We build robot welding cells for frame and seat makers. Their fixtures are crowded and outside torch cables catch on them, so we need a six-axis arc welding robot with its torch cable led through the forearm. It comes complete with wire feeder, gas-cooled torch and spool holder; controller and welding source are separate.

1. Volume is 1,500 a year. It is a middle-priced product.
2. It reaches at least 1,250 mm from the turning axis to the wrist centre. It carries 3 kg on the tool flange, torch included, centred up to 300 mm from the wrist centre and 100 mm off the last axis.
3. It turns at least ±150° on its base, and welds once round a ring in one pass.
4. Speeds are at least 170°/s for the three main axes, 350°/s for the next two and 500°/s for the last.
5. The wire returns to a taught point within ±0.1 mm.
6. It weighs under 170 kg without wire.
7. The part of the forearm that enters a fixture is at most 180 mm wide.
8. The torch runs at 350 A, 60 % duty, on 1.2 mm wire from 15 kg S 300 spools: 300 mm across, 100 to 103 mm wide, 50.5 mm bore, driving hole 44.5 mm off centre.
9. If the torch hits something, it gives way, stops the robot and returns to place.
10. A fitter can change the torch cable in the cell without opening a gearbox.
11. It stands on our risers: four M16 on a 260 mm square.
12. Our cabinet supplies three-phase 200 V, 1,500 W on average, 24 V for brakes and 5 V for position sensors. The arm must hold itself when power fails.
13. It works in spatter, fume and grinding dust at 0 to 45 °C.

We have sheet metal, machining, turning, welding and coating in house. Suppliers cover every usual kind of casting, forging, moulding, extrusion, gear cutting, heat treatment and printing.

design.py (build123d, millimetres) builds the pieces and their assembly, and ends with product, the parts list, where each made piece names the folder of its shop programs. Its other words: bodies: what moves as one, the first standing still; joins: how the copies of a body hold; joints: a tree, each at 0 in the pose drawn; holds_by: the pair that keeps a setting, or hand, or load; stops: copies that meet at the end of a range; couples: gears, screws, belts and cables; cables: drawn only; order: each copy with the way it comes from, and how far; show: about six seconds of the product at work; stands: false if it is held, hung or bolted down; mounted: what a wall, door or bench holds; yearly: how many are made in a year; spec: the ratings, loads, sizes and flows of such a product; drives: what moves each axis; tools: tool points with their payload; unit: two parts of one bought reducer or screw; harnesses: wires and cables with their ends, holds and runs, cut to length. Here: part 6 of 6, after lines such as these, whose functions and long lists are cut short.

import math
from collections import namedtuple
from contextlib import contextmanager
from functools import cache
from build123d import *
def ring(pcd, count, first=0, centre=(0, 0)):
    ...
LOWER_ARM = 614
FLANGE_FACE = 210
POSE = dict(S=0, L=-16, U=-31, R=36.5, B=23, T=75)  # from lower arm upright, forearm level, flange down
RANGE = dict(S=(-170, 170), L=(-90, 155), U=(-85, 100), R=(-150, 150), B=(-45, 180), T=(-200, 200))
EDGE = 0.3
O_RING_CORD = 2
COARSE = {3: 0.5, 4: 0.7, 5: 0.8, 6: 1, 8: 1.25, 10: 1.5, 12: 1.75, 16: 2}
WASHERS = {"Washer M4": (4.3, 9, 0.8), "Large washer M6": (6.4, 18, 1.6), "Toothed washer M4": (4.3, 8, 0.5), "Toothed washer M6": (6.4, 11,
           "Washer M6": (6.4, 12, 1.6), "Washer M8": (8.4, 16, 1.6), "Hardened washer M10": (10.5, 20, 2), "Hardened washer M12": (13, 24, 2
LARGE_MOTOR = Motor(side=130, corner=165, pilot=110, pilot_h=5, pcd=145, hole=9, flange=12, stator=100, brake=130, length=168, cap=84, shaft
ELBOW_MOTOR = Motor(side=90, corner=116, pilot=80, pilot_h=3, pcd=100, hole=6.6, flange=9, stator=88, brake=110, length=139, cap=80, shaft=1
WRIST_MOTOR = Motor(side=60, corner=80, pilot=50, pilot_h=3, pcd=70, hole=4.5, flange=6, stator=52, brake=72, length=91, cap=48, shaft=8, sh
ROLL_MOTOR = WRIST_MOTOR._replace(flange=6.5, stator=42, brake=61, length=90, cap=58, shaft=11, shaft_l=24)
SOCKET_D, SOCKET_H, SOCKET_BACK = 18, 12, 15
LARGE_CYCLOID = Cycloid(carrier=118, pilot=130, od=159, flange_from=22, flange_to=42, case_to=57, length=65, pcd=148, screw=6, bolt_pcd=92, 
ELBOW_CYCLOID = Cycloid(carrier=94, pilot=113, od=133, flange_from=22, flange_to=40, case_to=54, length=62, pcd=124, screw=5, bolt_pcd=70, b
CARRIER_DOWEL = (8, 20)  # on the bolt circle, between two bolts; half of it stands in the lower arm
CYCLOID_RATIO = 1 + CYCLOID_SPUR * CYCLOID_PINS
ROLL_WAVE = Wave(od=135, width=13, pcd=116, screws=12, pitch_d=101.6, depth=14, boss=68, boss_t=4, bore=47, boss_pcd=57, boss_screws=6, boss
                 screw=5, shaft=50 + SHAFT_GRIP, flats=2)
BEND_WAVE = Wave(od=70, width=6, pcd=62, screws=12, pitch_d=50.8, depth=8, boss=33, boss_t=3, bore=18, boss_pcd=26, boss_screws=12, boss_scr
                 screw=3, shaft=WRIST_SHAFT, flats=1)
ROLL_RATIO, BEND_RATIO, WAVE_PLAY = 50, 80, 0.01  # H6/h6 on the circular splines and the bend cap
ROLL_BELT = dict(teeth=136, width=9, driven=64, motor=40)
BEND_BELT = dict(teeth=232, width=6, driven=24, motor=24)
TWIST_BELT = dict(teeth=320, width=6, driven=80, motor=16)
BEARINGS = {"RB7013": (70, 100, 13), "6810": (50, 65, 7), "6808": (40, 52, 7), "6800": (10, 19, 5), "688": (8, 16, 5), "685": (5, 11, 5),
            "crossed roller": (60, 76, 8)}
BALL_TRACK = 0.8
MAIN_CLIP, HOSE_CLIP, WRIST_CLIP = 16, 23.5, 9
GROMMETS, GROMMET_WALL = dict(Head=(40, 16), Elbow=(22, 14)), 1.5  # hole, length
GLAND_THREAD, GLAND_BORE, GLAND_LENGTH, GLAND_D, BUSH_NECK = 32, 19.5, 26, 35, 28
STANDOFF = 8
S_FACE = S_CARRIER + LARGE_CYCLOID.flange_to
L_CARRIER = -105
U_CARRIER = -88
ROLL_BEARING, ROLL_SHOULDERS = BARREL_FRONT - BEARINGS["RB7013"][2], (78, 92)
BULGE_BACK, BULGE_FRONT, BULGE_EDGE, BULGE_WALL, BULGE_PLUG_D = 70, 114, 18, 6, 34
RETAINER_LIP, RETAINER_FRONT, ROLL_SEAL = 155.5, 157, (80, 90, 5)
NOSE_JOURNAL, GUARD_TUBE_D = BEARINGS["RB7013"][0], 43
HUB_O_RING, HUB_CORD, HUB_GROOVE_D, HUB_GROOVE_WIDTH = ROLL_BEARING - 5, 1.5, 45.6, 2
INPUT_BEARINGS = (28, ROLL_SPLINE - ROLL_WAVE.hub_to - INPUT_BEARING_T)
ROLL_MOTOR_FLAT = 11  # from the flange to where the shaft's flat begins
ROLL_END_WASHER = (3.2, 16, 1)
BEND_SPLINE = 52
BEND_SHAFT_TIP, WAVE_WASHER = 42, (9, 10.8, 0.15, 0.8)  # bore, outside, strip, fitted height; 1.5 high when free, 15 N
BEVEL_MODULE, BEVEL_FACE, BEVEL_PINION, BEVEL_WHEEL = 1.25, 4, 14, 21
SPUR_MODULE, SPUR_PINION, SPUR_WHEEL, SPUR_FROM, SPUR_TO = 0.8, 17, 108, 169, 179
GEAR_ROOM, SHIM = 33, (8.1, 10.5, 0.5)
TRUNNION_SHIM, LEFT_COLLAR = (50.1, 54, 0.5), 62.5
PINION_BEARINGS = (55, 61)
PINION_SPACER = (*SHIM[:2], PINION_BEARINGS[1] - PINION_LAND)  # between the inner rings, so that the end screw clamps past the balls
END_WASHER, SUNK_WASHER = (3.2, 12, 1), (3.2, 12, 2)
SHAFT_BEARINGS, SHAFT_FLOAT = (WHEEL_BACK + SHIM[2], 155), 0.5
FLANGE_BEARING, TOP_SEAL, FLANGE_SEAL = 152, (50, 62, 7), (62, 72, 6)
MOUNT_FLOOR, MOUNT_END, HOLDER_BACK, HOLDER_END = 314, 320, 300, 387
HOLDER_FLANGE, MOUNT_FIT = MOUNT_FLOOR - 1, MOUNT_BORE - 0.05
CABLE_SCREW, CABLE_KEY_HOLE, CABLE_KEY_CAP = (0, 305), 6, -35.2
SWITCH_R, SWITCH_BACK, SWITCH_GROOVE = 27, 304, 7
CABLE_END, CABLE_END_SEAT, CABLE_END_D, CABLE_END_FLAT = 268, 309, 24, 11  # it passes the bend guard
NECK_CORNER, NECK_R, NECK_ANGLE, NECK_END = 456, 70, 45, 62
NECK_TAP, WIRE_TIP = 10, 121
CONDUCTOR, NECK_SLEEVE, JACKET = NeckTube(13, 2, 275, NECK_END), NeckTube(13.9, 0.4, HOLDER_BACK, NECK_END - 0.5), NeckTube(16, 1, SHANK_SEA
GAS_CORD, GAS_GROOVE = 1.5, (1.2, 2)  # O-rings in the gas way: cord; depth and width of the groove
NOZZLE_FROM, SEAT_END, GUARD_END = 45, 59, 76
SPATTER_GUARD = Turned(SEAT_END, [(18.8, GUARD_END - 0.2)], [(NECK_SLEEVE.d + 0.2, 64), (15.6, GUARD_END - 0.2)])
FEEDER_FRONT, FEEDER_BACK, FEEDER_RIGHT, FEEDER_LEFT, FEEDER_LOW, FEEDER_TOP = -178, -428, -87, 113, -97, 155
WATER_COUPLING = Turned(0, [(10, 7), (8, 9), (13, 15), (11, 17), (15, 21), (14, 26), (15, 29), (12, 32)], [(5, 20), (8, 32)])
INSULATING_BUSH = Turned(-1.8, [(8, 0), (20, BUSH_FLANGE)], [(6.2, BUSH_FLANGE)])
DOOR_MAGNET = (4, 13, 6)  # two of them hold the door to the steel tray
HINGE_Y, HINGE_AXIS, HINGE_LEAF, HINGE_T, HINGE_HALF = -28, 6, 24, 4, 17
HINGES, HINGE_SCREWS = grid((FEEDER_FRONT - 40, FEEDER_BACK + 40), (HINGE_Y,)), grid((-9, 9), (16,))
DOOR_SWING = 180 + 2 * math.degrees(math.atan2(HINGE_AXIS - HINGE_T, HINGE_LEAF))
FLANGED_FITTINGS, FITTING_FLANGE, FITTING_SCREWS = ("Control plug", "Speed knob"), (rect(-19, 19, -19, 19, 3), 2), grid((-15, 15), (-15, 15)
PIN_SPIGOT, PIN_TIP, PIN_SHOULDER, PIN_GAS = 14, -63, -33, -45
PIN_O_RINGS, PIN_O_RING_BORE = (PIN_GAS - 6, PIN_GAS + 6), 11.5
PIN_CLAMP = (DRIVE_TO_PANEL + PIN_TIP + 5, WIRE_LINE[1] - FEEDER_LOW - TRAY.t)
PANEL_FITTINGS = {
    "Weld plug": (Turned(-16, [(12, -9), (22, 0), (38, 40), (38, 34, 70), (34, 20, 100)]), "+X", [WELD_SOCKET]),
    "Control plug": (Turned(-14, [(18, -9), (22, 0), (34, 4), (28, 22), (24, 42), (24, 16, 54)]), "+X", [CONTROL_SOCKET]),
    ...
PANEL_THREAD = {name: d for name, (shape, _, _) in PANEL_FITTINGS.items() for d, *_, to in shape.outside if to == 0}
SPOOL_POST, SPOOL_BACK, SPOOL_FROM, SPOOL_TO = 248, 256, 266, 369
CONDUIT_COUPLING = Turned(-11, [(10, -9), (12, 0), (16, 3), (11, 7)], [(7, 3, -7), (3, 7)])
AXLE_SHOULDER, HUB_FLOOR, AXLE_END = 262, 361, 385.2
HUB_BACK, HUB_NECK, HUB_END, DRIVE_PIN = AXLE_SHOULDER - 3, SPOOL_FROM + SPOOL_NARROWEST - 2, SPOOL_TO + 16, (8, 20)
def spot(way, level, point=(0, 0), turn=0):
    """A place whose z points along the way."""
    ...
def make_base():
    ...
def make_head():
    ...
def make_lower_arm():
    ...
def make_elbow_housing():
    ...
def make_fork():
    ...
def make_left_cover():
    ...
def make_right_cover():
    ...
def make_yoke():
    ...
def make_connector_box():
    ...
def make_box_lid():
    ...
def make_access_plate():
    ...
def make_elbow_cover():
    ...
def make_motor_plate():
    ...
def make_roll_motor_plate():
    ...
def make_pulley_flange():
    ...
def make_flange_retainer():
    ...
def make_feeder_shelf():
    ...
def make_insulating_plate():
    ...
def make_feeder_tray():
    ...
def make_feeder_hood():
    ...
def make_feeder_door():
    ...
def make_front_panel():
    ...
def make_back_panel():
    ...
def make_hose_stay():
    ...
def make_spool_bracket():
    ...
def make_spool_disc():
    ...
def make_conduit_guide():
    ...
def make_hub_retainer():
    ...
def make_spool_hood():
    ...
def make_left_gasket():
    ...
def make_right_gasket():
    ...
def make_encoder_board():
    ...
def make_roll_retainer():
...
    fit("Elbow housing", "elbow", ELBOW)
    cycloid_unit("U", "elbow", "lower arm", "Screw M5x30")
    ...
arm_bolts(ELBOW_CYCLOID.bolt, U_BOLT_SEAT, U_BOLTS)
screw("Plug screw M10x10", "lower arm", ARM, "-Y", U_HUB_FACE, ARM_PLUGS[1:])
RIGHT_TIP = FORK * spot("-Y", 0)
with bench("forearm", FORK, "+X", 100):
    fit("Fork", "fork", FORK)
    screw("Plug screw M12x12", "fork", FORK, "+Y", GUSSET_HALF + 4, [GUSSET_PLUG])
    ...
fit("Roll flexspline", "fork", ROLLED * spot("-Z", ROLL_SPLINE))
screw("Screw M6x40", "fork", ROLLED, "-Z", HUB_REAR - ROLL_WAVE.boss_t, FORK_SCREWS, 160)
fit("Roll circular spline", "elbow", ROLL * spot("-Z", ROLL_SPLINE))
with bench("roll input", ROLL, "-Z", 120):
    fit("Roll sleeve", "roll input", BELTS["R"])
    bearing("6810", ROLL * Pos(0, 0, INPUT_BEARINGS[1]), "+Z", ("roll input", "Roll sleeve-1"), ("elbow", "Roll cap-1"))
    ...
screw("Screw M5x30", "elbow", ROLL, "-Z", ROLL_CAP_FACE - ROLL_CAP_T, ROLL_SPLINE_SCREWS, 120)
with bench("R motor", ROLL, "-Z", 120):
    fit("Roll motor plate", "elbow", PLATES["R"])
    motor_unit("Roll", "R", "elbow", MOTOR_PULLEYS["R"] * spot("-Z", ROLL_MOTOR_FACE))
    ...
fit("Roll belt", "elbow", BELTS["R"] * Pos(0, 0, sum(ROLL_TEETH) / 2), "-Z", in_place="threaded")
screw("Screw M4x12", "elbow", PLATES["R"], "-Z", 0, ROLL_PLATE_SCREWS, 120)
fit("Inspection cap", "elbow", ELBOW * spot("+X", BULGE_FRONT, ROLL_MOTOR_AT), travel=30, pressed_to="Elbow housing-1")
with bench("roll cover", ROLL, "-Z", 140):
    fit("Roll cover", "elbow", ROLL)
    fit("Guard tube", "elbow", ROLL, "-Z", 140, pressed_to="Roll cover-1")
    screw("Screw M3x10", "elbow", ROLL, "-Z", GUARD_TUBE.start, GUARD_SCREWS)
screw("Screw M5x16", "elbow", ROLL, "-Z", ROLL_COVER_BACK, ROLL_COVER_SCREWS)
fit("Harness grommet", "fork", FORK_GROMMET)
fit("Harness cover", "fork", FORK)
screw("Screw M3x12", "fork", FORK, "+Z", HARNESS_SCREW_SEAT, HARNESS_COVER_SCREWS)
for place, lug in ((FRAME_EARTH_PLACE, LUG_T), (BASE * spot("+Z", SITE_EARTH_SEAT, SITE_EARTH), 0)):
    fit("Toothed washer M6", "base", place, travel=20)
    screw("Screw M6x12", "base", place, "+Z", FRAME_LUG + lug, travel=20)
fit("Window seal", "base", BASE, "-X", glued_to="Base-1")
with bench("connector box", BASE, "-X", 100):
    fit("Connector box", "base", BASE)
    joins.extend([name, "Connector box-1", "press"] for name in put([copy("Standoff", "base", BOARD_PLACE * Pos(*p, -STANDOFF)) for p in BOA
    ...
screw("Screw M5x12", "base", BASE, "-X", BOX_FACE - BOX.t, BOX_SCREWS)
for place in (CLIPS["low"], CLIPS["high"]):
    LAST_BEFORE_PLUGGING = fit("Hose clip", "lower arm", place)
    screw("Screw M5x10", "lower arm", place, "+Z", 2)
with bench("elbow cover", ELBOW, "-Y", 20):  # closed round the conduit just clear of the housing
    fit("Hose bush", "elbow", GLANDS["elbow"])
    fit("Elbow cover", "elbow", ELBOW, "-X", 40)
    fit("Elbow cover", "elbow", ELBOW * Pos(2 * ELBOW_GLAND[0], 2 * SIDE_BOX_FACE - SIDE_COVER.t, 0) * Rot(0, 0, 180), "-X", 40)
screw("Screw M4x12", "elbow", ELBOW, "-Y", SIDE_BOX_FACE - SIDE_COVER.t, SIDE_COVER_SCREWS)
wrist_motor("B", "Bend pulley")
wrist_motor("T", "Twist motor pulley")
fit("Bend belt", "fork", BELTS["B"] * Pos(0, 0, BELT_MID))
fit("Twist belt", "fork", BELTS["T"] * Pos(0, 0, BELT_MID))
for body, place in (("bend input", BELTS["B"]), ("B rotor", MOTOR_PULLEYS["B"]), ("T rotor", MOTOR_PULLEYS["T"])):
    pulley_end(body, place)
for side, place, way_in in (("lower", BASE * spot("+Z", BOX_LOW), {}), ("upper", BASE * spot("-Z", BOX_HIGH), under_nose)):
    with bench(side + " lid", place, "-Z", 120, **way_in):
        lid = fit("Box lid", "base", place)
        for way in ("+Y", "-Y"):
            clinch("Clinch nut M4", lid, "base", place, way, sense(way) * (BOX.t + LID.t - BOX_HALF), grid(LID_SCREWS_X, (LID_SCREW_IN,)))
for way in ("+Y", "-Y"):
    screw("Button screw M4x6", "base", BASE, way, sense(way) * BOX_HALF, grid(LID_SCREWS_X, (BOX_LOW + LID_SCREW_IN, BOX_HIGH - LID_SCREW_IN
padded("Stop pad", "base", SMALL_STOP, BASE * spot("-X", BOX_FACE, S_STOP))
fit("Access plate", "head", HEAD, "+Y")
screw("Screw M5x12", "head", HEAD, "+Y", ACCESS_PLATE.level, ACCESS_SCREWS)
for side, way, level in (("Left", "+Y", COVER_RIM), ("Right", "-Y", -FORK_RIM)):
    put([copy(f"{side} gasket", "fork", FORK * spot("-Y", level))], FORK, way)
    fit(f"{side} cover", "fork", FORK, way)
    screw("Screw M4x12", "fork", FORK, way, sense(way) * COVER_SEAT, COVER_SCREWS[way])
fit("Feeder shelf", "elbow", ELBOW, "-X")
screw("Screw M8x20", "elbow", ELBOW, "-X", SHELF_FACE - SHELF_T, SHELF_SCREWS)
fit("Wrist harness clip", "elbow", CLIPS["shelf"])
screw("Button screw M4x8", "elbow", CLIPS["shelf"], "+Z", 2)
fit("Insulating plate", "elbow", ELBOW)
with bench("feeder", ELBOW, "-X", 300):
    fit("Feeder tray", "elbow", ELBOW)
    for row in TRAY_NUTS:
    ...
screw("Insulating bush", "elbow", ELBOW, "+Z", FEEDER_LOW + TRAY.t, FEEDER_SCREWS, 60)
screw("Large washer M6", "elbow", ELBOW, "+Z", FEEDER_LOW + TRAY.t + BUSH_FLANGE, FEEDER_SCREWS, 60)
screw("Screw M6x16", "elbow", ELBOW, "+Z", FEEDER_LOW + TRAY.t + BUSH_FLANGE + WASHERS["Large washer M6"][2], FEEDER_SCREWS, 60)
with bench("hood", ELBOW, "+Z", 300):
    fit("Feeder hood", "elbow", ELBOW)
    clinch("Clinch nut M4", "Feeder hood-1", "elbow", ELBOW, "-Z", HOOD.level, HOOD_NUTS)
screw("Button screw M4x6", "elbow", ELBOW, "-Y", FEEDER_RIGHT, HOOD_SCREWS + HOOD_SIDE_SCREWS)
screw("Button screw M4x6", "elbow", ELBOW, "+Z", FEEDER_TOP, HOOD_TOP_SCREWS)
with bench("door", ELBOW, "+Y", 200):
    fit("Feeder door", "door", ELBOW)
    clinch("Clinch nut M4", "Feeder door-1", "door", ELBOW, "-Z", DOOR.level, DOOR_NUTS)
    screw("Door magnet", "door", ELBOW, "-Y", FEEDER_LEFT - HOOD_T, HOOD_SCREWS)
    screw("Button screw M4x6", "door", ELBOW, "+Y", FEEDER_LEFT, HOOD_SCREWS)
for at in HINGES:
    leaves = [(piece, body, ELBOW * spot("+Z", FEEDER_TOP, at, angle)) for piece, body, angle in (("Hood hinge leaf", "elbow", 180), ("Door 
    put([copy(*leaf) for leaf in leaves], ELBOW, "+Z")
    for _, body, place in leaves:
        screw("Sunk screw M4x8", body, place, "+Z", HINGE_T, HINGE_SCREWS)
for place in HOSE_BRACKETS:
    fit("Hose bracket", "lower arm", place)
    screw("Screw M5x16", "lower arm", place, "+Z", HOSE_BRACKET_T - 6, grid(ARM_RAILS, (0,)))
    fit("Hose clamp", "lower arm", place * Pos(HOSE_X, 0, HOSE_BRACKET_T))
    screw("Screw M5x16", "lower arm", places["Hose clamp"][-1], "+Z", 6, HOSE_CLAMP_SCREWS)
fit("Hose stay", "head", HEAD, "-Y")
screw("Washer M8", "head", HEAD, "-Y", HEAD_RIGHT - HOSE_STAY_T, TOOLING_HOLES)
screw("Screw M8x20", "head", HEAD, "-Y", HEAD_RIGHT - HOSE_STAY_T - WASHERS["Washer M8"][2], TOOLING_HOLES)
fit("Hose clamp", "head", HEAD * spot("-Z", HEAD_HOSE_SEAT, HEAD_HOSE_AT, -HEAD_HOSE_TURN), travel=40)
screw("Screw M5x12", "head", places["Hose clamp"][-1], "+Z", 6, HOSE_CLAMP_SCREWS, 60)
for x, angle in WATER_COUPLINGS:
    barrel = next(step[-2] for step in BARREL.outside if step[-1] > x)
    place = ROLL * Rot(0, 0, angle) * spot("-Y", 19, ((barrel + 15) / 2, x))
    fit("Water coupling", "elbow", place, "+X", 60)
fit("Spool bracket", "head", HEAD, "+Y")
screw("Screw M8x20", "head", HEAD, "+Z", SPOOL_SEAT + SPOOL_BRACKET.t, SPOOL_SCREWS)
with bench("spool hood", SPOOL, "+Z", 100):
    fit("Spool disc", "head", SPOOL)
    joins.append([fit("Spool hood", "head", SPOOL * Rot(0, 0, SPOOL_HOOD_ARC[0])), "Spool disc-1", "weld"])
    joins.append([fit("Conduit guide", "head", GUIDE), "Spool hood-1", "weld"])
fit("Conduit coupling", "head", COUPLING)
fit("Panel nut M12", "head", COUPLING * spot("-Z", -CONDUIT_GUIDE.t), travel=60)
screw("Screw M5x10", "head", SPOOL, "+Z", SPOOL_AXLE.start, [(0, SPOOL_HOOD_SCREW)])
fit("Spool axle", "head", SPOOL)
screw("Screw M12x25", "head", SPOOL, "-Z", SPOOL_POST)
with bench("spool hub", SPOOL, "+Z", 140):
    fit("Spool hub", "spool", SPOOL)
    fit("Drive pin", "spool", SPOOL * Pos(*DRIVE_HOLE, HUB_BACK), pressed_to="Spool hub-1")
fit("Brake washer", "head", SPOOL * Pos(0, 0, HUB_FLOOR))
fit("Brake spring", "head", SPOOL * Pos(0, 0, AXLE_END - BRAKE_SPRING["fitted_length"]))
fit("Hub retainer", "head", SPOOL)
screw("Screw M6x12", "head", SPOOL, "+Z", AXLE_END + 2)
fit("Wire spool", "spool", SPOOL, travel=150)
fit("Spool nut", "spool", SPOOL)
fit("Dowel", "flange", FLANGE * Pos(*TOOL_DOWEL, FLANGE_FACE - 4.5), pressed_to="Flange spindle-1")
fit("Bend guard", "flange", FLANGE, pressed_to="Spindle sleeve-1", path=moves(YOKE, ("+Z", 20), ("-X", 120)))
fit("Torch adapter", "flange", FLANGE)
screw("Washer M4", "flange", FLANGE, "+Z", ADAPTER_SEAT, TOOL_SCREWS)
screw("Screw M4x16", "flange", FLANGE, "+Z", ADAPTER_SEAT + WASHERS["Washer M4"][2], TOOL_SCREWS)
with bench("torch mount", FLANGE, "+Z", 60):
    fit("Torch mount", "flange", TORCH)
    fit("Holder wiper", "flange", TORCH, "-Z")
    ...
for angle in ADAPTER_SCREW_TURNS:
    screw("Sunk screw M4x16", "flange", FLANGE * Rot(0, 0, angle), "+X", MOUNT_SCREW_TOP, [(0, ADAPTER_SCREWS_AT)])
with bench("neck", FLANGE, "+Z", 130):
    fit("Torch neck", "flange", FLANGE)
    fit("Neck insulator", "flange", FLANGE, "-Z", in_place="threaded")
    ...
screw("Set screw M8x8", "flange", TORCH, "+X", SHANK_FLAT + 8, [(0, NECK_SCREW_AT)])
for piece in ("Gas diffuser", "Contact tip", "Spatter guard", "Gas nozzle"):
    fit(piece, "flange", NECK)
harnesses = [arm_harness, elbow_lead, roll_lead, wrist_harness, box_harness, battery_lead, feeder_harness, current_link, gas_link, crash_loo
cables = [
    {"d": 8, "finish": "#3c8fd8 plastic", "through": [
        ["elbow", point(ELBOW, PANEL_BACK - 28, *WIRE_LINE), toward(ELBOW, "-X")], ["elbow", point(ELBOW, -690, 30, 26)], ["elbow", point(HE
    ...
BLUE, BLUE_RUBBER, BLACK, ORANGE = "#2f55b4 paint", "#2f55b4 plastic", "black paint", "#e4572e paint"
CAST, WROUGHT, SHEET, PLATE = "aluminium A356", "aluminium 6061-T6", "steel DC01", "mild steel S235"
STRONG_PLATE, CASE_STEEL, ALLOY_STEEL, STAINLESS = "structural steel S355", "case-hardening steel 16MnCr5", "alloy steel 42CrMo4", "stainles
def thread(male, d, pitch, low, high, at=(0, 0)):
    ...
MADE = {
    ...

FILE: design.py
    "Feeder shelf": (STRONG_PLATE, BLACK), "Insulating plate": ("acetal (POM)", "black plastic"), "Feeder tray": (SHEET, BLACK), "Front panel": (SHEET, BLACK),
    "Back panel": (SHEET, BLACK), "Feeder hood": ("aluminium 5052-H32", ORANGE), "Feeder door": ("aluminium 5052-H32", ORANGE),
    "Hose bracket": (WROUGHT, "aluminium"),
    "Hose stay": (STRONG_PLATE, BLACK), "Spool bracket": (STRONG_PLATE, BLACK), "Spool disc": (SHEET, BLACK), "Spool hood": (SHEET, BLACK), "Conduit guide": (SHEET, BLACK),
    "Spool axle": ("steel C45", "bright steel"), "Spool hub": ("acetal (POM)", "black plastic"), "Spool nut": ("acetal (POM)", "black plastic"),
    "Hub retainer": (SHEET, "zinc steel"), "Brake spring": ("spring steel", "grey steel")}
NECK_MOUTH = Pos(0, 0, NECK_CORNER) * Rot(0, -NECK_ANGLE, 0)
THREADS = {
    "Torch neck": [{"male": False, "d": 10, "pitch": 1, "from": point(NECK_MOUTH, 0, 0, NECK_END), "to": point(NECK_MOUTH, 0, 0, NECK_END - NECK_TAP)}],
    "Nozzle seat": [thread(True, 20, 1, NOZZLE_FROM + 2, SEAT_END)], "Gas nozzle": [thread(False, 20, 1, NOZZLE_FROM, SEAT_END + 1)],
    "Gas diffuser": [thread(True, 10, 1, NECK_END - 8, NECK_END - 2), thread(False, 6, 1, 71, 80)], "Contact tip": [thread(True, 6, 1, 73, 78)],
    "Spool hub": [thread(True, 48, 2, HUB_NECK + 4, HUB_END)], "Spool nut": [thread(False, 48, 2, SPOOL_TO, SPOOL_TO + 14)]}


def unit(name, finish, grams, material="steel", **more):
    return {"bought": name, "finish": finish, "material": material, "grams": grams, **more}


def motor_pieces(size, motor, name, grams):
    socket = [[{"male": True, "d": SOCKET_D, "pitch": 1, "from": point(p, 0, 0, 3), "to": point(p, 0, 0, SOCKET_H)}] * bool(motor.key) for p in socket_places(motor)]
    end = motor_end_screw(motor)
    return {f"{size} motor stator": unit(name, BLACK, 0.55 * grams, threads=socket[0]), f"{size} motor brake": unit(name, BLACK, 0.2 * grams),
            f"{size} motor encoder": unit(name, "black plastic", 0.05 * grams, threads=socket[1]),
            f"{size} motor rotor": unit(name, "bright steel", 0.2 * grams, threads=[thread(False, end, COARSE[end], -motor.shaft_l, 14 - motor.shaft_l)])}


def cycloid_pieces(size, gear, name, grams):
    return {f"{size} reducer case": unit(name, "blackened steel", 0.32 * grams), f"{size} reducer input gear": unit(name, "bright steel", 0.02 * grams),
            f"{size} reducer carrier": unit(name, "grey steel", 0.66 * grams, threads=[thread(False, gear.bolt, COARSE[gear.bolt], 0, 22, p) for p in ring(gear.bolt_pcd, 6)]),
            f"{size} O-ring": {"bought": f"ORING {gear.pilot}x{O_RING_CORD}"}}


def wave_pieces(joint, name, ring_grams, cup_grams, cam_grams):
    return {f"{joint} circular spline": unit(name, "grey steel", ring_grams), f"{joint} flexspline": unit(name, "bright steel", cup_grams),
            f"{joint} wave generator": unit(name, "bright steel", cam_grams)}


def seal_piece(size):
    return unit("rotary shaft seal {} x {} x {}, NBR".format(*size), "black rubber", 15, "rubber NBR")


STANDARDS = {"Screw": "ISO4762", "Button screw": "ISO7380", "Sunk screw": "ISO10642", "Washer": "ISO7089", "Plug screw": "ISO4026", "Set screw": "ISO4026"}
BOUGHT = {
    **motor_pieces("Large", LARGE_MOTOR, "AC servo motor 200 V 1.3 kW 8.3 N m, to 4500 rpm, 24 V brake, absolute encoder, shaft seal", 8500),
    **motor_pieces("Elbow", ELBOW_MOTOR, "AC servo motor 200 V 450 W 2.9 N m, to 4500 rpm, 24 V brake, absolute encoder, shaft seal", 3900),
    **motor_pieces("Roll", ROLL_MOTOR, "AC servo motor 200 V 200 W 0.64 N m, to 6000 rpm, 24 V brake, absolute encoder, shaft seal, flying leads", 1100),
    **motor_pieces("Wrist", WRIST_MOTOR, "AC servo motor 200 V 100 W 0.32 N m, to 6000 rpm, 24 V brake, absolute encoder, shaft seal", 900),
    **cycloid_pieces("Large", LARGE_CYCLOID, "two-stage cycloidal reducer 42, 121 to 1, 412 N m, with main bearings and seal", 6500),
    **cycloid_pieces("Elbow", ELBOW_CYCLOID, "two-stage cycloidal reducer 25, 121 to 1, 245 N m, with main bearings and seal", 3900),
    **wave_pieces("Roll", "strain wave reducer, short cup component set 40 with large bore, 50 to 1, 96 N m, flatted bore", 520, 120, 280),
    **wave_pieces("Bend", "strain wave reducer, flat component set 20, 80 to 1, 24 N m, flatted bore", 65, 26, 39),
    **{f"Bearing {size} {side}": {"bought": f"BEARING {size}"} for size in ("6800", "688", "685") for side in ("inner", "outer")},
    **{f"Bearing {size} {side}": unit("{} bearing {} x {} x {}".format(kind, *BEARINGS[size]), "bright steel", share * grams)
       for size, kind, grams in (("RB7013", "sealed and preloaded crossed roller", 350), ("6810", "6810 sealed ball", 52), ("6808", "6808 sealed ball", 33),
                                 ("crossed roller", "crossed roller", 90)) for side, share in (("inner", 0.35), ("outer", 0.65))},
    **{name: {"bought": f"{STANDARDS[kind]} {size}"} for name in places for kind, _, size in [name.rpartition(" ")] if kind in STANDARDS},
    "Dowel": {"bought": "ISO2338 4x8"}, "Standoff": {"bought": f"STANDOFF M3x{STANDOFF}"},
    "Clinch nut M3": {"bought": "CLINCH M3"}, "Clinch nut M4": {"bought": "CLINCH M4"}, "Stud": {"bought": "STUD M4x10"}, "Lock nut": {"bought": "ISO10511 M4"},
    **{f"Toothed washer M{d}": unit(f"toothed lock washer M{d}, DIN 6798 A", "zinc steel", d / 20) for d in (4, 6)},
    **{f"Hardened washer M{d}": unit(f"hardened washer M{d}, ISO 7089, 300 HV", "blackened steel", grams) for d, grams in ((10, 3.6), (12, 6.3))},
    "Carrier dowel": unit("hardened dowel pin 8 m6 x 20, ISO 8734", "bright steel", 7.8), "Drive pin": unit("half-length grooved pin 8 x 20, ISO 8745", "zinc steel", 7.7),
    "Insulating bush": unit("insulating shoulder washer M6, glass-filled", "black plastic", 0.9, "PA6"), "Large washer M6": unit("large washer M6, ISO 7093", "zinc steel", 2.8),
    **{f"{name} grommet": unit("rubber grommet sleeve for a {} mm hole, {} long".format(*size), "black rubber", 3, "rubber NBR") for name, size in GROMMETS.items()},
    "Harness grommet": unit("split cable entry grommet with strain relief, for 8 mm", "black rubber", 1.5, "rubber NBR"),
    "Conduit coupling": unit("insulated wire conduit coupling with bell mouth", "black plastic", 8, "PA6", threads=[thread(True, 12, 1, 0, -9)]),
    "Roll seal": seal_piece(ROLL_SEAL), "Sleeve seal": seal_piece(TOP_SEAL), "Flange seal": seal_piece(FLANGE_SEAL),
    "Roll belt": unit("timing belt round-tooth 3 mm, 9 wide, endless, 408 long", "black rubber", 8, "rubber", flexible=True),
    "Pulley washer": unit("large washer 3.2 x 16 x 1", "zinc steel", 1.5),
    "Bend belt": unit("timing belt round-tooth 3 mm, 6 wide, endless, 696 long", "black rubber", 9, "rubber", flexible=True),
    "Twist belt": unit("timing belt round-tooth 3 mm, 6 wide, endless, 960 long", "black rubber", 13, "rubber", flexible=True),
    "Shim": unit("shim ring 8 x 10.5 x 0.5", "bright steel", 0.2), "End washer": unit("large washer 3.2 x 12 x 1", "zinc steel", 0.8),
    "Bearing spacer": unit("ground spacer ring 8 x 10.5 x 1", "bright steel", 0.3), "Brake washer": unit("friction washer 20 x 36 x 3", "grey steel", 16),
    "Trunnion shim": unit("shim ring 50 x 54, from a set of 0.1 to 0.9", "bright steel", 1.3), "Sunk washer": unit("solid countersunk washer 3.2 x 12 x 2", "zinc steel", 1.5),
    "Wave washer": unit("bearing preload wave washer 9 x 10.8, 1.5 free, 15 N at 0.8", "grey steel", 0.03, "spring steel", flexible=True),
    "Grease nipple": unit("grease nipple M10x1, DIN 71412 A", "zinc steel", 6, threads=[thread(True, 10, 1, 0, -5.5)]),
    "Wrist grease nipple": unit("grease nipple M6, DIN 71412 A", "zinc steel", 3, threads=[thread(True, 6, 1, 0, -5.5)]),
    "Inspection cap": unit("sealing end cap 34 x 7", BLUE, 8, "rubber NBR"), "Yoke cap": unit("sealing end cap 16 x 5", "black rubber", 2, "rubber NBR"),
    "Motor plug": unit("angled round plug M17", "black plastic", 45, "zinc", threads=[thread(False, SOCKET_D, 1, 3, SOCKET_H + 1)]),
    "Inlet socket": unit("heavy-duty bulkhead socket 10B, coded, modular, 250 V: 8 contacts of 16 A, 34 of 10 A", "grey paint", 180, "aluminium"),
    "Battery pack": unit("lithium battery pack 3.6 V 5 Ah with fuse and lead", "black plastic", 45, "ABS"),
    **{name: unit(f"P-clip {d} mm, rubber-lined steel", "zinc steel", d / 2) for name, d in (("Harness clip", MAIN_CLIP), ("Hose clip", HOSE_CLIP), ("Wrist harness clip", WRIST_CLIP))},
    "Water coupling": unit("self-sealing quick coupling DN 5 for an 8 mm water hose", "brass", 26, "brass"),
    "Hose gland": unit("split, hinged conduit gland M32x1.5 with strain relief", "black plastic", 28, "PA6", threads=[thread(True, GLAND_THREAD, 1.5, 0, -9)]),
    "Hose bush": unit("split conduit bush with strain relief, for a 28 mm hole in 6 mm plate", "black plastic", 20, "PA6"),
    "Hose clamp": unit("conduit clamp 40 mm", "black plastic", 60, "PA6"),
    "Wire drive": unit("four-roll wire drive with gear motor 42 V 100 W, tachometer, insulating foot, and gas valve ported to its current block", "dark grey paint", 2600, "aluminium",
                       threads=[{"male": False, "d": 6, "pitch": 1, "from": point(spot("+Y", 15, PIN_CLAMP)), "to": point(spot("+Y", PIN_SPIGOT / 2, PIN_CLAMP))}]),
    **{f"{side} hinge leaf": unit("surface hinge 48 x 34, glass-filled, with steel pin", "black plastic", 8, "PA6") for side in ("Hood", "Door")},
    "Door magnet": unit("pot magnet 13 x 6, tapped M4, 30 N", "zinc steel", 5, threads=[thread(False, 4, COARSE[4], 0, DOOR_MAGNET[2])]),
    **{name: unit(sold_as, finish, grams, "brass", threads=[] if name in FLANGED_FITTINGS else [thread(True, PANEL_THREAD[name], 1, 0, -9)]) for name, sold_as, finish, grams in (
        ("Weld plug", "welding current panel coupling 70 mm2, 400 A", "dark grey plastic", 220), ("Control plug", "round control coupling with square flange, 12 pins", "dark grey plastic", 60),
        ("Speed knob", "flanged panel potentiometer 10k with knob", "#27356e plastic", 35), ("Gas fitting", "bulkhead hose fitting 6 mm", "brass", 22),
        ("Push button", "panel push button 12 mm, 48 V 2 A", "dark grey plastic", 8), ("Power pin", "torch cable power pin with gas port, liner nipple, insulating collar and kink guard, 350 A", "black plastic", 180),
        ("Wire inlet", "insulated wire conduit coupling with guide tube", "brass", 40))},
    **{f"Panel nut M{d}": unit(f"panel nut M{d}x1", "brass", d / 2, "brass", threads=[thread(False, d, 1, 0, 4)]) for d in (12, 22)},
    "Torch cable end": unit("sheathed plug-in torch cable end for a 13 mm neck, two louvre contact bands, 350 A, two-pole switch lead", "black plastic", 100, "copper"),
    "Key hole cap": unit("blanking cap for a 6 mm hole", "black rubber", 0.1, "silicone"),
    "Bend guard": unit("ribbed cable bend guard for a 40 mm bore", "black rubber", 35, "rubber NBR"),
    "Neck insulator": unit("PTFE sleeving 13.9 x 0.4", "white plastic", 10, "PTFE", flexible=True), "Neck O-ring": {"bought": f"ORING {CONDUCTOR.d}x{GAS_CORD}"},
    "Power pin O-ring": {"bought": f"ORING {PIN_O_RING_BORE}x{GAS_CORD}"}, "Hub O-ring": {"bought": f"ORING {GUARD_TUBE_D}x{HUB_CORD}"},
    "Spatter guard": unit("ceramic spatter guard for a 19 mm gas nozzle", "white plastic", 5, "ceramic"),
    "Seat pin": unit("hardened ball-headed locating pin, head 5, shank 3 p6 x 6", "bright steel", 0.6), "Key pin": {"bought": "ISO2338 4x12"},
    "Collision switch": unit("miniature plunger switch M4x0.5, shut when pressed, 1 mm overtravel, 24 V 50 mA", "bright steel", 1,
                             threads=[thread(True, 4, 0.5, MOUNT_FLOOR - HOLDER_FLANGE, MOUNT_FLOOR - SWITCH_BACK - 2)]),
    "Wire spool": unit("welding wire 1.2 mm on spool S 300, 15 kg", "black plastic", 15700, "PS", prop=True)}


def hinge(name, on, moves, frame, way, at=(0, 0, 0)):
    travel = {"range": [end - POSE[name] for end in RANGE[name]]} if name in RANGE else {}
    return {"name": name, "type": "hinge", "on": on, "moves": moves, "at": point(frame, *at), "axis": toward(frame, way), **travel}


def go(seconds, angles, spool=0, **more):
    return {"move": {axis: angle - POSE[axis] for axis, angle in zip(POSE, angles)} | {"spool": spool}, "seconds": seconds, **more}


# Taught points (S, L, U, R, B, T) of a fillet weld round a ring that lies in front of the robot
ABOVE_SEAM = (0, -10, -18, 0, -12, 180)
HALF_SEAM = [(0, -6, -26, 0, 0, 180), (-6, -2, -23, -15, 7, 133), (-8, 5, -16, -21, 22, 90), (-5, 13, -8, -16, 35, 47), (0, 16, -4, 0, 40, 0)]
SEAM = HALF_SEAM + [(-s, l, u, -r, b, -t) for s, l, u, r, b, t in HALF_SEAM[-2::-1]]
NOZZLE_CLEANING = (-60, -12, -14, 0, 47, 0)


def copies_of(piece, shape):
    return [place * shape for place in places[piece]]


if __name__ == "__main__":
    assembly = Compound(children=[
        *copies_of("Base", make_base()),  # Base
        *copies_of("Head", make_head()),  # Head
        *copies_of("Plug screw M6x6", set_screw(6, 6)),  # Plug screw M6x6
        *copies_of("Large O-ring", o_ring(LARGE_CYCLOID.pilot)),  # Large O-ring
        *copies_of("Large reducer case", cycloid_case(LARGE_CYCLOID)),  # Large reducer case
        *copies_of("Large reducer carrier", cycloid_carrier(LARGE_CYCLOID)),  # Large reducer carrier
        *copies_of("Screw M6x35", cap_screw(6, 35)),  # Screw M6x35
        *copies_of("Head grommet", grommet(*GROMMETS["Head"])),  # Head grommet
        *copies_of("Harness clip", p_clip(MAIN_CLIP, 5)),  # Harness clip
        *copies_of("Screw M5x12", cap_screw(5, 12)),  # Screw M5x12
        *copies_of("Screw M12x40", cap_screw(12, 40)),  # Screw M12x40
        *copies_of("Plug screw M10x10", set_screw(10, 10)),  # Plug screw M10x10
        *copies_of("Large motor stator", motor_stator(LARGE_MOTOR)),  # Large motor stator
        *copies_of("Large motor brake", motor_brake(LARGE_MOTOR)),  # Large motor brake
        *copies_of("Large motor encoder", motor_encoder(LARGE_MOTOR)),  # Large motor encoder
        *copies_of("Large motor rotor", motor_rotor(LARGE_MOTOR)),  # Large motor rotor
        *copies_of("Large reducer input gear", cycloid_input(LARGE_CYCLOID, LARGE_MOTOR)),  # Large reducer input gear
        *copies_of("Screw M5x30", cap_screw(5, 30)),  # Screw M5x30
        *copies_of("Screw M8x30", cap_screw(8, 30)),  # Screw M8x30
        *copies_of("Motor plug", motor_plug()),  # Motor plug
        *copies_of("Grease nipple", grease_nipple(10)),  # Grease nipple
        *copies_of("Wrist grease nipple", grease_nipple(6)),  # Wrist grease nipple
        *copies_of("Hose gland", hose_gland()),  # Hose gland
        *copies_of("Lower arm", make_lower_arm()),  # Lower arm
        *copies_of("Carrier dowel", dowel(*CARRIER_DOWEL)),  # Carrier dowel
        *copies_of("Hardened washer M12", washer(*WASHERS["Hardened washer M12"])),  # Hardened washer M12
        *copies_of("Screw M12x35", cap_screw(12, 35)),  # Screw M12x35
        *copies_of("Stop pad", make_stop_pad()),  # Stop pad
        *copies_of("Shoulder stop pad", make_shoulder_stop_pad()),  # Shoulder stop pad
        *copies_of("Washer M6", washer(*WASHERS["Washer M6"])),  # Washer M6
        *copies_of("Screw M8x20", cap_screw(8, 20)),  # Screw M8x20
        *copies_of("Elbow housing", make_elbow_housing()),  # Elbow housing
        *copies_of("Elbow O-ring", o_ring(ELBOW_CYCLOID.pilot)),  # Elbow O-ring
        *copies_of("Elbow reducer case", cycloid_case(ELBOW_CYCLOID)),  # Elbow reducer case
        *copies_of("Elbow reducer carrier", cycloid_carrier(ELBOW_CYCLOID)),  # Elbow reducer carrier
        *copies_of("Elbow motor stator", motor_stator(ELBOW_MOTOR)),  # Elbow motor stator
        *copies_of("Elbow motor brake", motor_brake(ELBOW_MOTOR)),  # Elbow motor brake
        *copies_of("Elbow motor encoder", motor_encoder(ELBOW_MOTOR)),  # Elbow motor encoder
        *copies_of("Elbow motor rotor", motor_rotor(ELBOW_MOTOR)),  # Elbow motor rotor
        *copies_of("Elbow reducer input gear", cycloid_input(ELBOW_CYCLOID, ELBOW_MOTOR)),  # Elbow reducer input gear
        *copies_of("Screw M4x25", cap_screw(4, 25)),  # Screw M4x25
        *copies_of("Screw M6x20", cap_screw(6, 20)),  # Screw M6x20
        *copies_of("Elbow grommet", grommet(*GROMMETS["Elbow"])),  # Elbow grommet
        *copies_of("Inspection cap", end_cap(BULGE_PLUG_D, 7)),  # Inspection cap
        *copies_of("Bearing RB7013 inner", bearing_ring("RB7013", True)),  # Bearing RB7013 inner
        *copies_of("Bearing RB7013 outer", bearing_ring("RB7013", False)),  # Bearing RB7013 outer
        *copies_of("Roll retainer", make_roll_retainer()),  # Roll retainer
        *copies_of("Roll seal", lip_seal(*ROLL_SEAL)),  # Roll seal
        *copies_of("Wrist harness clip", p_clip(WRIST_CLIP, 4)),  # Wrist harness clip
        *copies_of("Button screw M4x8", button_screw(4, 8)),  # Button screw M4x8
        *copies_of("Screw M10x35", cap_screw(10, 35)),  # Screw M10x35
        *copies_of("Hardened washer M10", washer(*WASHERS["Hardened washer M10"])),  # Hardened washer M10
        *copies_of("Fork", make_fork()),  # Fork
        *copies_of("Plug screw M12x12", set_screw(12, 12)),  # Plug screw M12x12
        *copies_of("Plug screw M5x5", set_screw(5, 5)),  # Plug screw M5x5
        *copies_of("Button screw M4x6", button_screw(4, 6)),  # Button screw M4x6
        *copies_of("Bearing 6808 inner", bearing_ring("6808", True)),  # Bearing 6808 inner
        *copies_of("Bearing 6808 outer", bearing_ring("6808", False)),  # Bearing 6808 outer
        *copies_of("Bearing 6810 inner", bearing_ring("6810", True, BALL_TRACK)),  # Bearing 6810 inner
        *copies_of("Bearing 6810 outer", bearing_ring("6810", False, BALL_TRACK)),  # Bearing 6810 outer
        *copies_of("Yoke", make_yoke()),  # Yoke
        *copies_of("Sleeve seal", lip_seal(*TOP_SEAL)),  # Sleeve seal
        *copies_of("Spindle sleeve", make_spindle_sleeve()),  # Spindle sleeve
        *copies_of("Bearing crossed roller inner", bearing_ring("crossed roller", True)),  # Bearing crossed roller inner
        *copies_of("Bearing crossed roller outer", bearing_ring("crossed roller", False)),  # Bearing crossed roller outer
        *copies_of("Bearing 6800 inner", bearing_ring("6800", True, BALL_TRACK)),  # Bearing 6800 inner
        *copies_of("Bearing 6800 outer", bearing_ring("6800", False, BALL_TRACK)),  # Bearing 6800 outer
        *copies_of("Bearing 688 inner", bearing_ring("688", True)),  # Bearing 688 inner
        *copies_of("Bearing 688 outer", bearing_ring("688", False)),  # Bearing 688 outer
        *copies_of("Flange retainer", make_flange_retainer()),  # Flange retainer
        *copies_of("Screw M3x10", cap_screw(3, 10)),  # Screw M3x10
        *copies_of("Shim", washer(*SHIM)),  # Shim
        *copies_of("Bearing spacer", washer(*PINION_SPACER)),  # Bearing spacer
        *copies_of("Bevel wheel", make_bevel_wheel()),  # Bevel wheel

        *copies_of("Twist shaft", make_twist_shaft()),  # Twist shaft
        *copies_of("End washer", washer(*END_WASHER)),  # End washer
        *copies_of("Button screw M3x8", button_screw(3, 8)),  # Button screw M3x8
        *copies_of("Yoke cap", end_cap(16, 5)),  # Yoke cap
        *copies_of("Flange spindle", make_flange_spindle()),  # Flange spindle
        *copies_of("Screw M4x20", cap_screw(4, 20)),  # Screw M4x20
        *copies_of("Gear cover", make_gear_cover()),  # Gear cover
        *copies_of("Flange seal", lip_seal(*FLANGE_SEAL)),  # Flange seal
        *copies_of("Screw M3x12", cap_screw(3, 12)),  # Screw M3x12
        *copies_of("Left trunnion", make_left_trunnion()),  # Left trunnion
        *copies_of("Trunnion shim", washer(*TRUNNION_SHIM)),  # Trunnion shim
        *copies_of("Bevel pinion", make_bevel_pinion()),  # Bevel pinion
        *copies_of("Twist pulley", make_twist_pulley()),  # Twist pulley
        *copies_of("Sunk washer", sunk_washer(*SUNK_WASHER)),  # Sunk washer
        *copies_of("Sunk screw M3x8", sunk_screw(3, 8)),  # Sunk screw M3x8
        *copies_of("Right trunnion", make_right_trunnion()),  # Right trunnion
        *copies_of("Bend flexspline", flexspline(BEND_WAVE)),  # Bend flexspline
        *copies_of("Screw M3x20", cap_screw(3, 20)),  # Screw M3x20
        *copies_of("Wave washer", wave_washer(*WAVE_WASHER)),  # Wave washer
        *copies_of("Bearing 685 inner", bearing_ring("685", True)),  # Bearing 685 inner
        *copies_of("Bearing 685 outer", bearing_ring("685", False)),  # Bearing 685 outer
        *copies_of("Bend circular spline", circular_spline(BEND_WAVE)),  # Bend circular spline
        *copies_of("Bend shaft", make_bend_shaft()),  # Bend shaft
        *copies_of("Bend wave generator", wave_generator(BEND_WAVE)),  # Bend wave generator
        *copies_of("Bend cap", make_bend_cap()),  # Bend cap
        *copies_of("Screw M3x16", cap_screw(3, 16)),  # Screw M3x16
        *copies_of("Bend pulley", make_bend_pulley()),  # Bend pulley
        *copies_of("Harness grommet", harness_grommet()),  # Harness grommet
        *copies_of("Harness cover", make_harness_cover()),  # Harness cover
        *copies_of("Roll hub", make_roll_hub()),  # Roll hub
        *copies_of("Hub O-ring", o_ring(GUARD_TUBE_D, HUB_CORD)),  # Hub O-ring
        *copies_of("Screw M6x40", cap_screw(6, 40)),  # Screw M6x40
        *copies_of("Roll sleeve", make_roll_sleeve()),  # Roll sleeve
        *copies_of("Roll cap", make_roll_cap()),  # Roll cap
        *copies_of("Roll pulley", make_roll_pulley()),  # Roll pulley
        *copies_of("Roll motor plate", make_roll_motor_plate()),  # Roll motor plate
        *copies_of("Roll motor stator", motor_stator(ROLL_MOTOR)),  # Roll motor stator
        *copies_of("Roll motor brake", motor_brake(ROLL_MOTOR)),  # Roll motor brake
        *copies_of("Roll motor encoder", square_encoder(ROLL_MOTOR)),  # Roll motor encoder
        *copies_of("Roll motor rotor", motor_rotor(ROLL_MOTOR, ROLL_MOTOR_FLAT)),  # Roll motor rotor
        *copies_of("Roll motor pulley", make_roll_motor_pulley()),  # Roll motor pulley
        *copies_of("Pulley washer", washer(*ROLL_END_WASHER)),  # Pulley washer
        *copies_of("Roll belt", timing_belt(ROLL_BELT, 0)),  # Roll belt
        *copies_of("Roll cover", make_roll_cover()),  # Roll cover
        *copies_of("Guard tube", make_guard_tube()),  # Guard tube
        *copies_of("Elbow stop pad", make_elbow_stop_pad()),  # Elbow stop pad
        *copies_of("Water coupling", plain(WATER_COUPLING, EDGE)),  # Water coupling
        *copies_of("Screw M5x16", cap_screw(5, 16)),  # Screw M5x16
        *copies_of("Roll flexspline", flexspline(ROLL_WAVE)),  # Roll flexspline
        *copies_of("Roll circular spline", circular_spline(ROLL_WAVE)),  # Roll circular spline
        *copies_of("Wrist motor stator", motor_stator(WRIST_MOTOR)),  # Wrist motor stator
        *copies_of("Wrist motor brake", motor_brake(WRIST_MOTOR)),  # Wrist motor brake
        *copies_of("Wrist motor encoder", motor_encoder(WRIST_MOTOR)),  # Wrist motor encoder
        *copies_of("Wrist motor rotor", motor_rotor(WRIST_MOTOR)),  # Wrist motor rotor
        *copies_of("Roll wave generator", wave_generator(ROLL_WAVE)),  # Roll wave generator
        *copies_of("Screw M4x12", cap_screw(4, 12)),  # Screw M4x12
        *copies_of("Window seal", make_window_seal()),  # Window seal
        *copies_of("Connector box", make_connector_box()),  # Connector box
        *copies_of("Standoff", washer(3, 4.2, STANDOFF)),  # Standoff
        *copies_of("Stud", dowel(4, 10)),  # Stud
        *copies_of("Clinch nut M4", clinch_nut(4)),  # Clinch nut M4
        *copies_of("Encoder board", make_encoder_board()),  # Encoder board
        *copies_of("Battery pack", battery_pack()),  # Battery pack
        *copies_of("Lock nut", lock_nut()),  # Lock nut
        *copies_of("Toothed washer M4", washer(*WASHERS["Toothed washer M4"])),  # Toothed washer M4
        *copies_of("Toothed washer M6", washer(*WASHERS["Toothed washer M6"])),  # Toothed washer M6
        *copies_of("Inlet socket", inlet_socket()),  # Inlet socket
        *copies_of("Hose clip", p_clip(HOSE_CLIP, 5)),  # Hose clip
        *copies_of("Screw M5x10", cap_screw(5, 10)),  # Screw M5x10
        *copies_of("Elbow cover", make_elbow_cover()),  # Elbow cover
        *copies_of("Hose bush", hose_bush()),  # Hose bush
        *copies_of("Motor plate", make_motor_plate()),  # Motor plate
        *copies_of("Screw M4x10", cap_screw(4, 10)),  # Screw M4x10
        *copies_of("Twist motor pulley", make_twist_motor_pulley()),  # Twist motor pulley
        *copies_of("Bend belt", timing_belt(BEND_BELT, 0)),  # Bend belt
        *copies_of("Twist belt", timing_belt(TWIST_BELT, TWIST_PULLEY_TURN)),  # Twist belt
        *copies_of("Pulley flange", make_pulley_flange()),  # Pulley flange
        *copies_of("Box lid", make_box_lid()),  # Box lid
        *copies_of("Access plate", make_access_plate()),  # Access plate
        *copies_of("Left gasket", make_left_gasket()),  # Left gasket
        *copies_of("Left cover", make_left_cover()),  # Left cover
        *copies_of("Right gasket", make_right_gasket()),  # Right gasket
        *copies_of("Right cover", make_right_cover()),  # Right cover
        *copies_of("Feeder shelf", make_feeder_shelf()),  # Feeder shelf
        *copies_of("Insulating plate", make_insulating_plate()),  # Insulating plate
        *copies_of("Feeder tray", make_feeder_tray()),  # Feeder tray
        *copies_of("Front panel", make_front_panel()),  # Front panel
        *copies_of("Back panel", make_back_panel()),  # Back panel
        *copies_of("Weld plug", plain(PANEL_FITTINGS["Weld plug"][0])),  # Weld plug
        *copies_of("Panel nut M22", panel_nut(22)),  # Panel nut M22
        *copies_of("Control plug", flanged_fitting("Control plug")),  # Control plug
        *copies_of("Speed knob", flanged_fitting("Speed knob")),  # Speed knob
        *copies_of("Gas fitting", plain(PANEL_FITTINGS["Gas fitting"][0])),  # Gas fitting
        *copies_of("Panel nut M12", panel_nut(12)),  # Panel nut M12
        *copies_of("Push button", plain(PANEL_FITTINGS["Push button"][0])),  # Push button
        *copies_of("Power pin", power_pin()),  # Power pin
        *copies_of("Power pin O-ring", o_ring(PIN_O_RING_BORE, GAS_CORD)),  # Power pin O-ring
        *copies_of("Wire inlet", plain(PANEL_FITTINGS["Wire inlet"][0])),  # Wire inlet
        *copies_of("Wire drive", wire_drive()),  # Wire drive
        *copies_of("Button screw M4x10", button_screw(4, 10)),  # Button screw M4x10
        *copies_of("Set screw M6x8", set_screw(6, 8)),  # Set screw M6x8
        *copies_of("Insulating bush", plain(INSULATING_BUSH)),  # Insulating bush
        *copies_of("Large washer M6", washer(*WASHERS["Large washer M6"])),  # Large washer M6
        *copies_of("Screw M6x16", cap_screw(6, 16)),  # Screw M6x16
        *copies_of("Screw M6x12", cap_screw(6, 12)),  # Screw M6x12
        *copies_of("Feeder hood", make_feeder_hood()),  # Feeder hood
        *copies_of("Feeder door", make_feeder_door()),  # Feeder door
        *copies_of("Door magnet", washer(*DOOR_MAGNET)),  # Door magnet
        *copies_of("Hood hinge leaf", hinge_leaf(True)),  # Hood hinge leaf
        *copies_of("Door hinge leaf", hinge_leaf(False)),  # Door hinge leaf
        *copies_of("Sunk screw M4x8", sunk_screw(4, 8)),  # Sunk screw M4x8
        *copies_of("Clinch nut M3", clinch_nut(3)),  # Clinch nut M3
        *copies_of("Button screw M3x6", button_screw(3, 6)),  # Button screw M3x6
        *copies_of("Hose bracket", make_hose_bracket()),  # Hose bracket
        *copies_of("Hose clamp", hose_clamp()),  # Hose clamp
        *copies_of("Hose stay", make_hose_stay()),  # Hose stay
        *copies_of("Washer M8", washer(*WASHERS["Washer M8"])),  # Washer M8
        *copies_of("Spool bracket", make_spool_bracket()),  # Spool bracket
        *copies_of("Spool disc", make_spool_disc()),  # Spool disc
        *copies_of("Spool hood", make_spool_hood()),  # Spool hood
        *copies_of("Conduit guide", make_conduit_guide()),  # Conduit guide
        *copies_of("Conduit coupling", plain(CONDUIT_COUPLING)),  # Conduit coupling
        *copies_of("Spool axle", make_spool_axle()),  # Spool axle
        *copies_of("Screw M12x25", cap_screw(12, 25)),  # Screw M12x25
        *copies_of("Spool hub", make_spool_hub()),  # Spool hub
        *copies_of("Drive pin", dowel(*DRIVE_PIN)),  # Drive pin
        *copies_of("Brake washer", washer(20, 36, 3)),  # Brake washer
        *copies_of("Brake spring", make_brake_spring()),  # Brake spring
        *copies_of("Hub retainer", make_hub_retainer()),  # Hub retainer
        *copies_of("Wire spool", wire_spool()),  # Wire spool
        *copies_of("Spool nut", make_spool_nut()),  # Spool nut
        *copies_of("Dowel", dowel(4, 8)),  # Dowel
        *copies_of("Bend guard", bend_guard()),  # Bend guard
        *copies_of("Torch adapter", make_torch_adapter()),  # Torch adapter
        *copies_of("Washer M4", washer(*WASHERS["Washer M4"])),  # Washer M4
        *copies_of("Screw M4x16", cap_screw(4, 16)),  # Screw M4x16
        *copies_of("Crash spring", make_crash_spring()),  # Crash spring
        *copies_of("Torch mount", make_torch_mount()),  # Torch mount
        *copies_of("Holder wiper", make_holder_wiper()),  # Holder wiper
        *copies_of("Seat ring", make_seat_ring()),  # Seat ring
        *copies_of("Torch holder", make_torch_holder()),  # Torch holder
        *copies_of("Seat pin", seat_pin()),  # Seat pin
        *copies_of("Key pin", dowel(4, 12)),  # Key pin
        *copies_of("Collision switch", collision_switch()),  # Collision switch
        *copies_of("Neck O-ring", o_ring(CONDUCTOR.d, GAS_CORD)),  # Neck O-ring
        *copies_of("Spring ring", make_spring_ring()),  # Spring ring
        *copies_of("Sunk screw M4x12", sunk_screw(4, 12)),  # Sunk screw M4x12
        *copies_of("Sunk screw M4x16", sunk_screw(4, 16)),  # Sunk screw M4x16
        *copies_of("Neck jacket", make_neck_jacket()),  # Neck jacket
        *copies_of("Neck shank", make_neck_shank()),  # Neck shank
        *copies_of("Nozzle seat", make_nozzle_seat()),  # Nozzle seat
        *copies_of("Neck insulator", neck_tube(NECK_SLEEVE)),  # Neck insulator
        *copies_of("Torch neck", make_torch_neck()),  # Torch neck
        *copies_of("Set screw M8x8", set_screw(8, 8)),  # Set screw M8x8
        *copies_of("Torch cable end", cable_end()),  # Torch cable end
        *copies_of("Set screw M5x16", set_screw(5, 16)),  # Set screw M5x16
        *copies_of("Key hole cap", end_cap(CABLE_KEY_HOLE, 2.5)),  # Key hole cap
        *copies_of("Gas diffuser", make_gas_diffuser()),  # Gas diffuser
        *copies_of("Contact tip", make_contact_tip()),  # Contact tip
        *copies_of("Spatter guard", plain(SPATTER_GUARD)),  # Spatter guard

        *copies_of("Gas nozzle", make_gas_nozzle()),  # Gas nozzle
    ])

product = {
    "name": "Six-axis arc welding robot with through-arm torch cable",
    "yearly": 1500,
    "pieces": {name: {"folder": name.lower().replace(" ", "_"), "material": material, "finish": finish, **({"threads": THREADS[name]} if name in THREADS else {})}
               for name, (material, finish) in MADE.items()} | BOUGHT,
    "bodies": bodies,
    "joins": joins,
    "joints": [
        hinge("S", "base", "head", BASE, "+Z", (0, 0, S_FACE)), hinge("L", "head", "lower arm", ARM, "+Y", (0, L_CARRIER, 0)),
        hinge("U", "lower arm", "elbow", ARM, "-Y", (0, U_CARRIER, LOWER_ARM)), hinge("R", "elbow", "fork", ELBOW, "+X", (ROLL_BEARING, 0, 0)),
        hinge("B", "fork", "yoke", FORK, "-Y"), hinge("T", "yoke", "flange", FLANGE, "+Z", (0, 0, FLANGE_BEARING)),
        hinge("S rotor", "head", "S rotor", MOTORS["S"], "+Z"), hinge("L rotor", "head", "L rotor", MOTORS["L"], "+Z"),
        hinge("U rotor", "elbow", "U rotor", MOTORS["U"], "-Z"), hinge("R rotor", "elbow", "R rotor", MOTORS["R"], "-Z"),
        hinge("roll input", "elbow", "roll input", ROLL, "+Z", (0, 0, INPUT_BEARINGS[1])),
        hinge("bend input", "fork", "bend input", RIGHT_TIP, "+Z", (0, 0, BEND_SPLINE)), hinge("B rotor", "fork", "B rotor", PLATES["B"], "+Z"),
        hinge("twist shaft", "yoke", "twist shaft", SHAFT, "+Z", (0, 0, SHAFT_BEARINGS[1])),
        hinge("twist input", "yoke", "twist input", PINION, "+Z", (0, 0, PINION_BEARINGS[1])), hinge("T rotor", "fork", "T rotor", PLATES["T"], "+Z"),
        hinge("spool", "head", "spool", SPOOL, "+Z", (0, 0, HUB_FLOOR)) | {"holds_by": ["Brake washer-1", "Spool hub-1"]},
        hinge("door", "elbow", "door", ELBOW, "+X", (*HINGES[0], FEEDER_TOP + HINGE_AXIS)) | {"range": [0, DOOR_SWING], "holds_by": ["Door magnet-1", "Feeder tray-1"]}],
    "stops": [{"joint": "door", "at": 0, "between": ["Door magnet-1", "Feeder tray-1"]}, {"joint": "door", "at": DOOR_SWING, "between": ["Door hinge leaf-1", "Hood hinge leaf-1"]}],
    "couples": [
        {"follows": "S rotor", "drive": "S", "ratio": -CYCLOID_RATIO, "between": ["Large reducer input gear-1", "Large reducer carrier-1"], "unit": True},
        {"follows": "L rotor", "drive": "L", "ratio": CYCLOID_RATIO, "between": ["Large reducer input gear-2", "Large reducer carrier-2"], "unit": True},
        {"follows": "U rotor", "drive": "U", "ratio": -CYCLOID_RATIO, "between": ["Elbow reducer input gear-1", "Elbow reducer carrier-1"], "unit": True},
        {"follows": "roll input", "drive": "R", "ratio": -ROLL_RATIO, "between": ["Roll wave generator-1", "Roll flexspline-1"], "unit": True},
        {"follows": "R rotor", "drive": "roll input", "between": ["Roll motor pulley-1", "Roll pulley-1"], "belt": "Roll belt-1"},
        {"follows": "bend input", "drive": "B", "ratio": -BEND_RATIO, "between": ["Bend wave generator-1", "Bend flexspline-1"], "unit": True},
        {"follows": "B rotor", "drive": "bend input", "between": ["Bend pulley-2", "Bend pulley-1"], "belt": "Bend belt-1"},
        {"follows": "twist shaft", "drive": "T", "ratio": -SPUR_WHEEL / SPUR_PINION, "between": ["Twist shaft-1", "Flange spindle-1"]},
        {"follows": "twist input", "drive": "twist shaft", "ratio": -BEVEL_WHEEL / BEVEL_PINION, "between": ["Bevel pinion-1", "Bevel wheel-1"]},
        {"follows": "T rotor", "drive": "twist input", "between": ["Twist motor pulley-1", "Twist pulley-1"], "belt": "Twist belt-1"}],
    "drives": [
        {"joint": "S", "by": ["Large motor stator-1", "Large motor rotor-1"], "rated": 412, "peak": 1029, "speed": 210, "brake": True},
        {"joint": "L", "by": ["Large motor stator-2", "Large motor rotor-2"], "rated": 412, "peak": 1029, "speed": 190, "brake": True},
        {"joint": "U", "by": ["Elbow motor stator-1", "Elbow motor rotor-1"], "rated": 245, "peak": 612, "speed": 210, "brake": True},
        {"joint": "R", "by": ["Roll motor stator-1", "Roll motor rotor-1"], "rated": 19, "peak": 43, "speed": 400, "brake": True},
        {"joint": "B", "by": ["Wrist motor stator-1", "Wrist motor rotor-1"], "rated": 19, "peak": 51, "speed": 400, "brake": True},
        {"joint": "T", "by": ["Wrist motor stator-2", "Wrist motor rotor-2"], "rated": 9, "peak": 18, "speed": 600, "brake": True, "with": "B"}],
    "tools": [{"on": "Flange spindle-1", "at": point(FLANGE, 0, 0, FLANGE_FACE), "payload_kg": 3}],
    "harnesses": harnesses,
    "cables": cables,
    "order": order,
    "show": [go(1, ABOVE_SEAM), go(0.4, SEAM[0]), *[go(0.4, taught, 45 * k, steady=True) for k, taught in enumerate(SEAM[1:], 1)],
             go(1.1, NOZZLE_CLEANING, 360), go(1, POSE.values(), 360)],
    "stands": False,
    "mounted": ["Base-1"],
    # 130 kg for the bare arm; feeder, shelf, torch, hoses and spool holder are estimated at 19 kg
    "spec": {"grams": 149000, "volts": 200, "watts": 1500,
             "flows": [{"of": "argon", "bar": 0.1, "in": point(FLANGE, 0, 0, CABLE_END + 4), "out": point(NECK, 5.8, 0, 104), "bore": 1.5}]}}
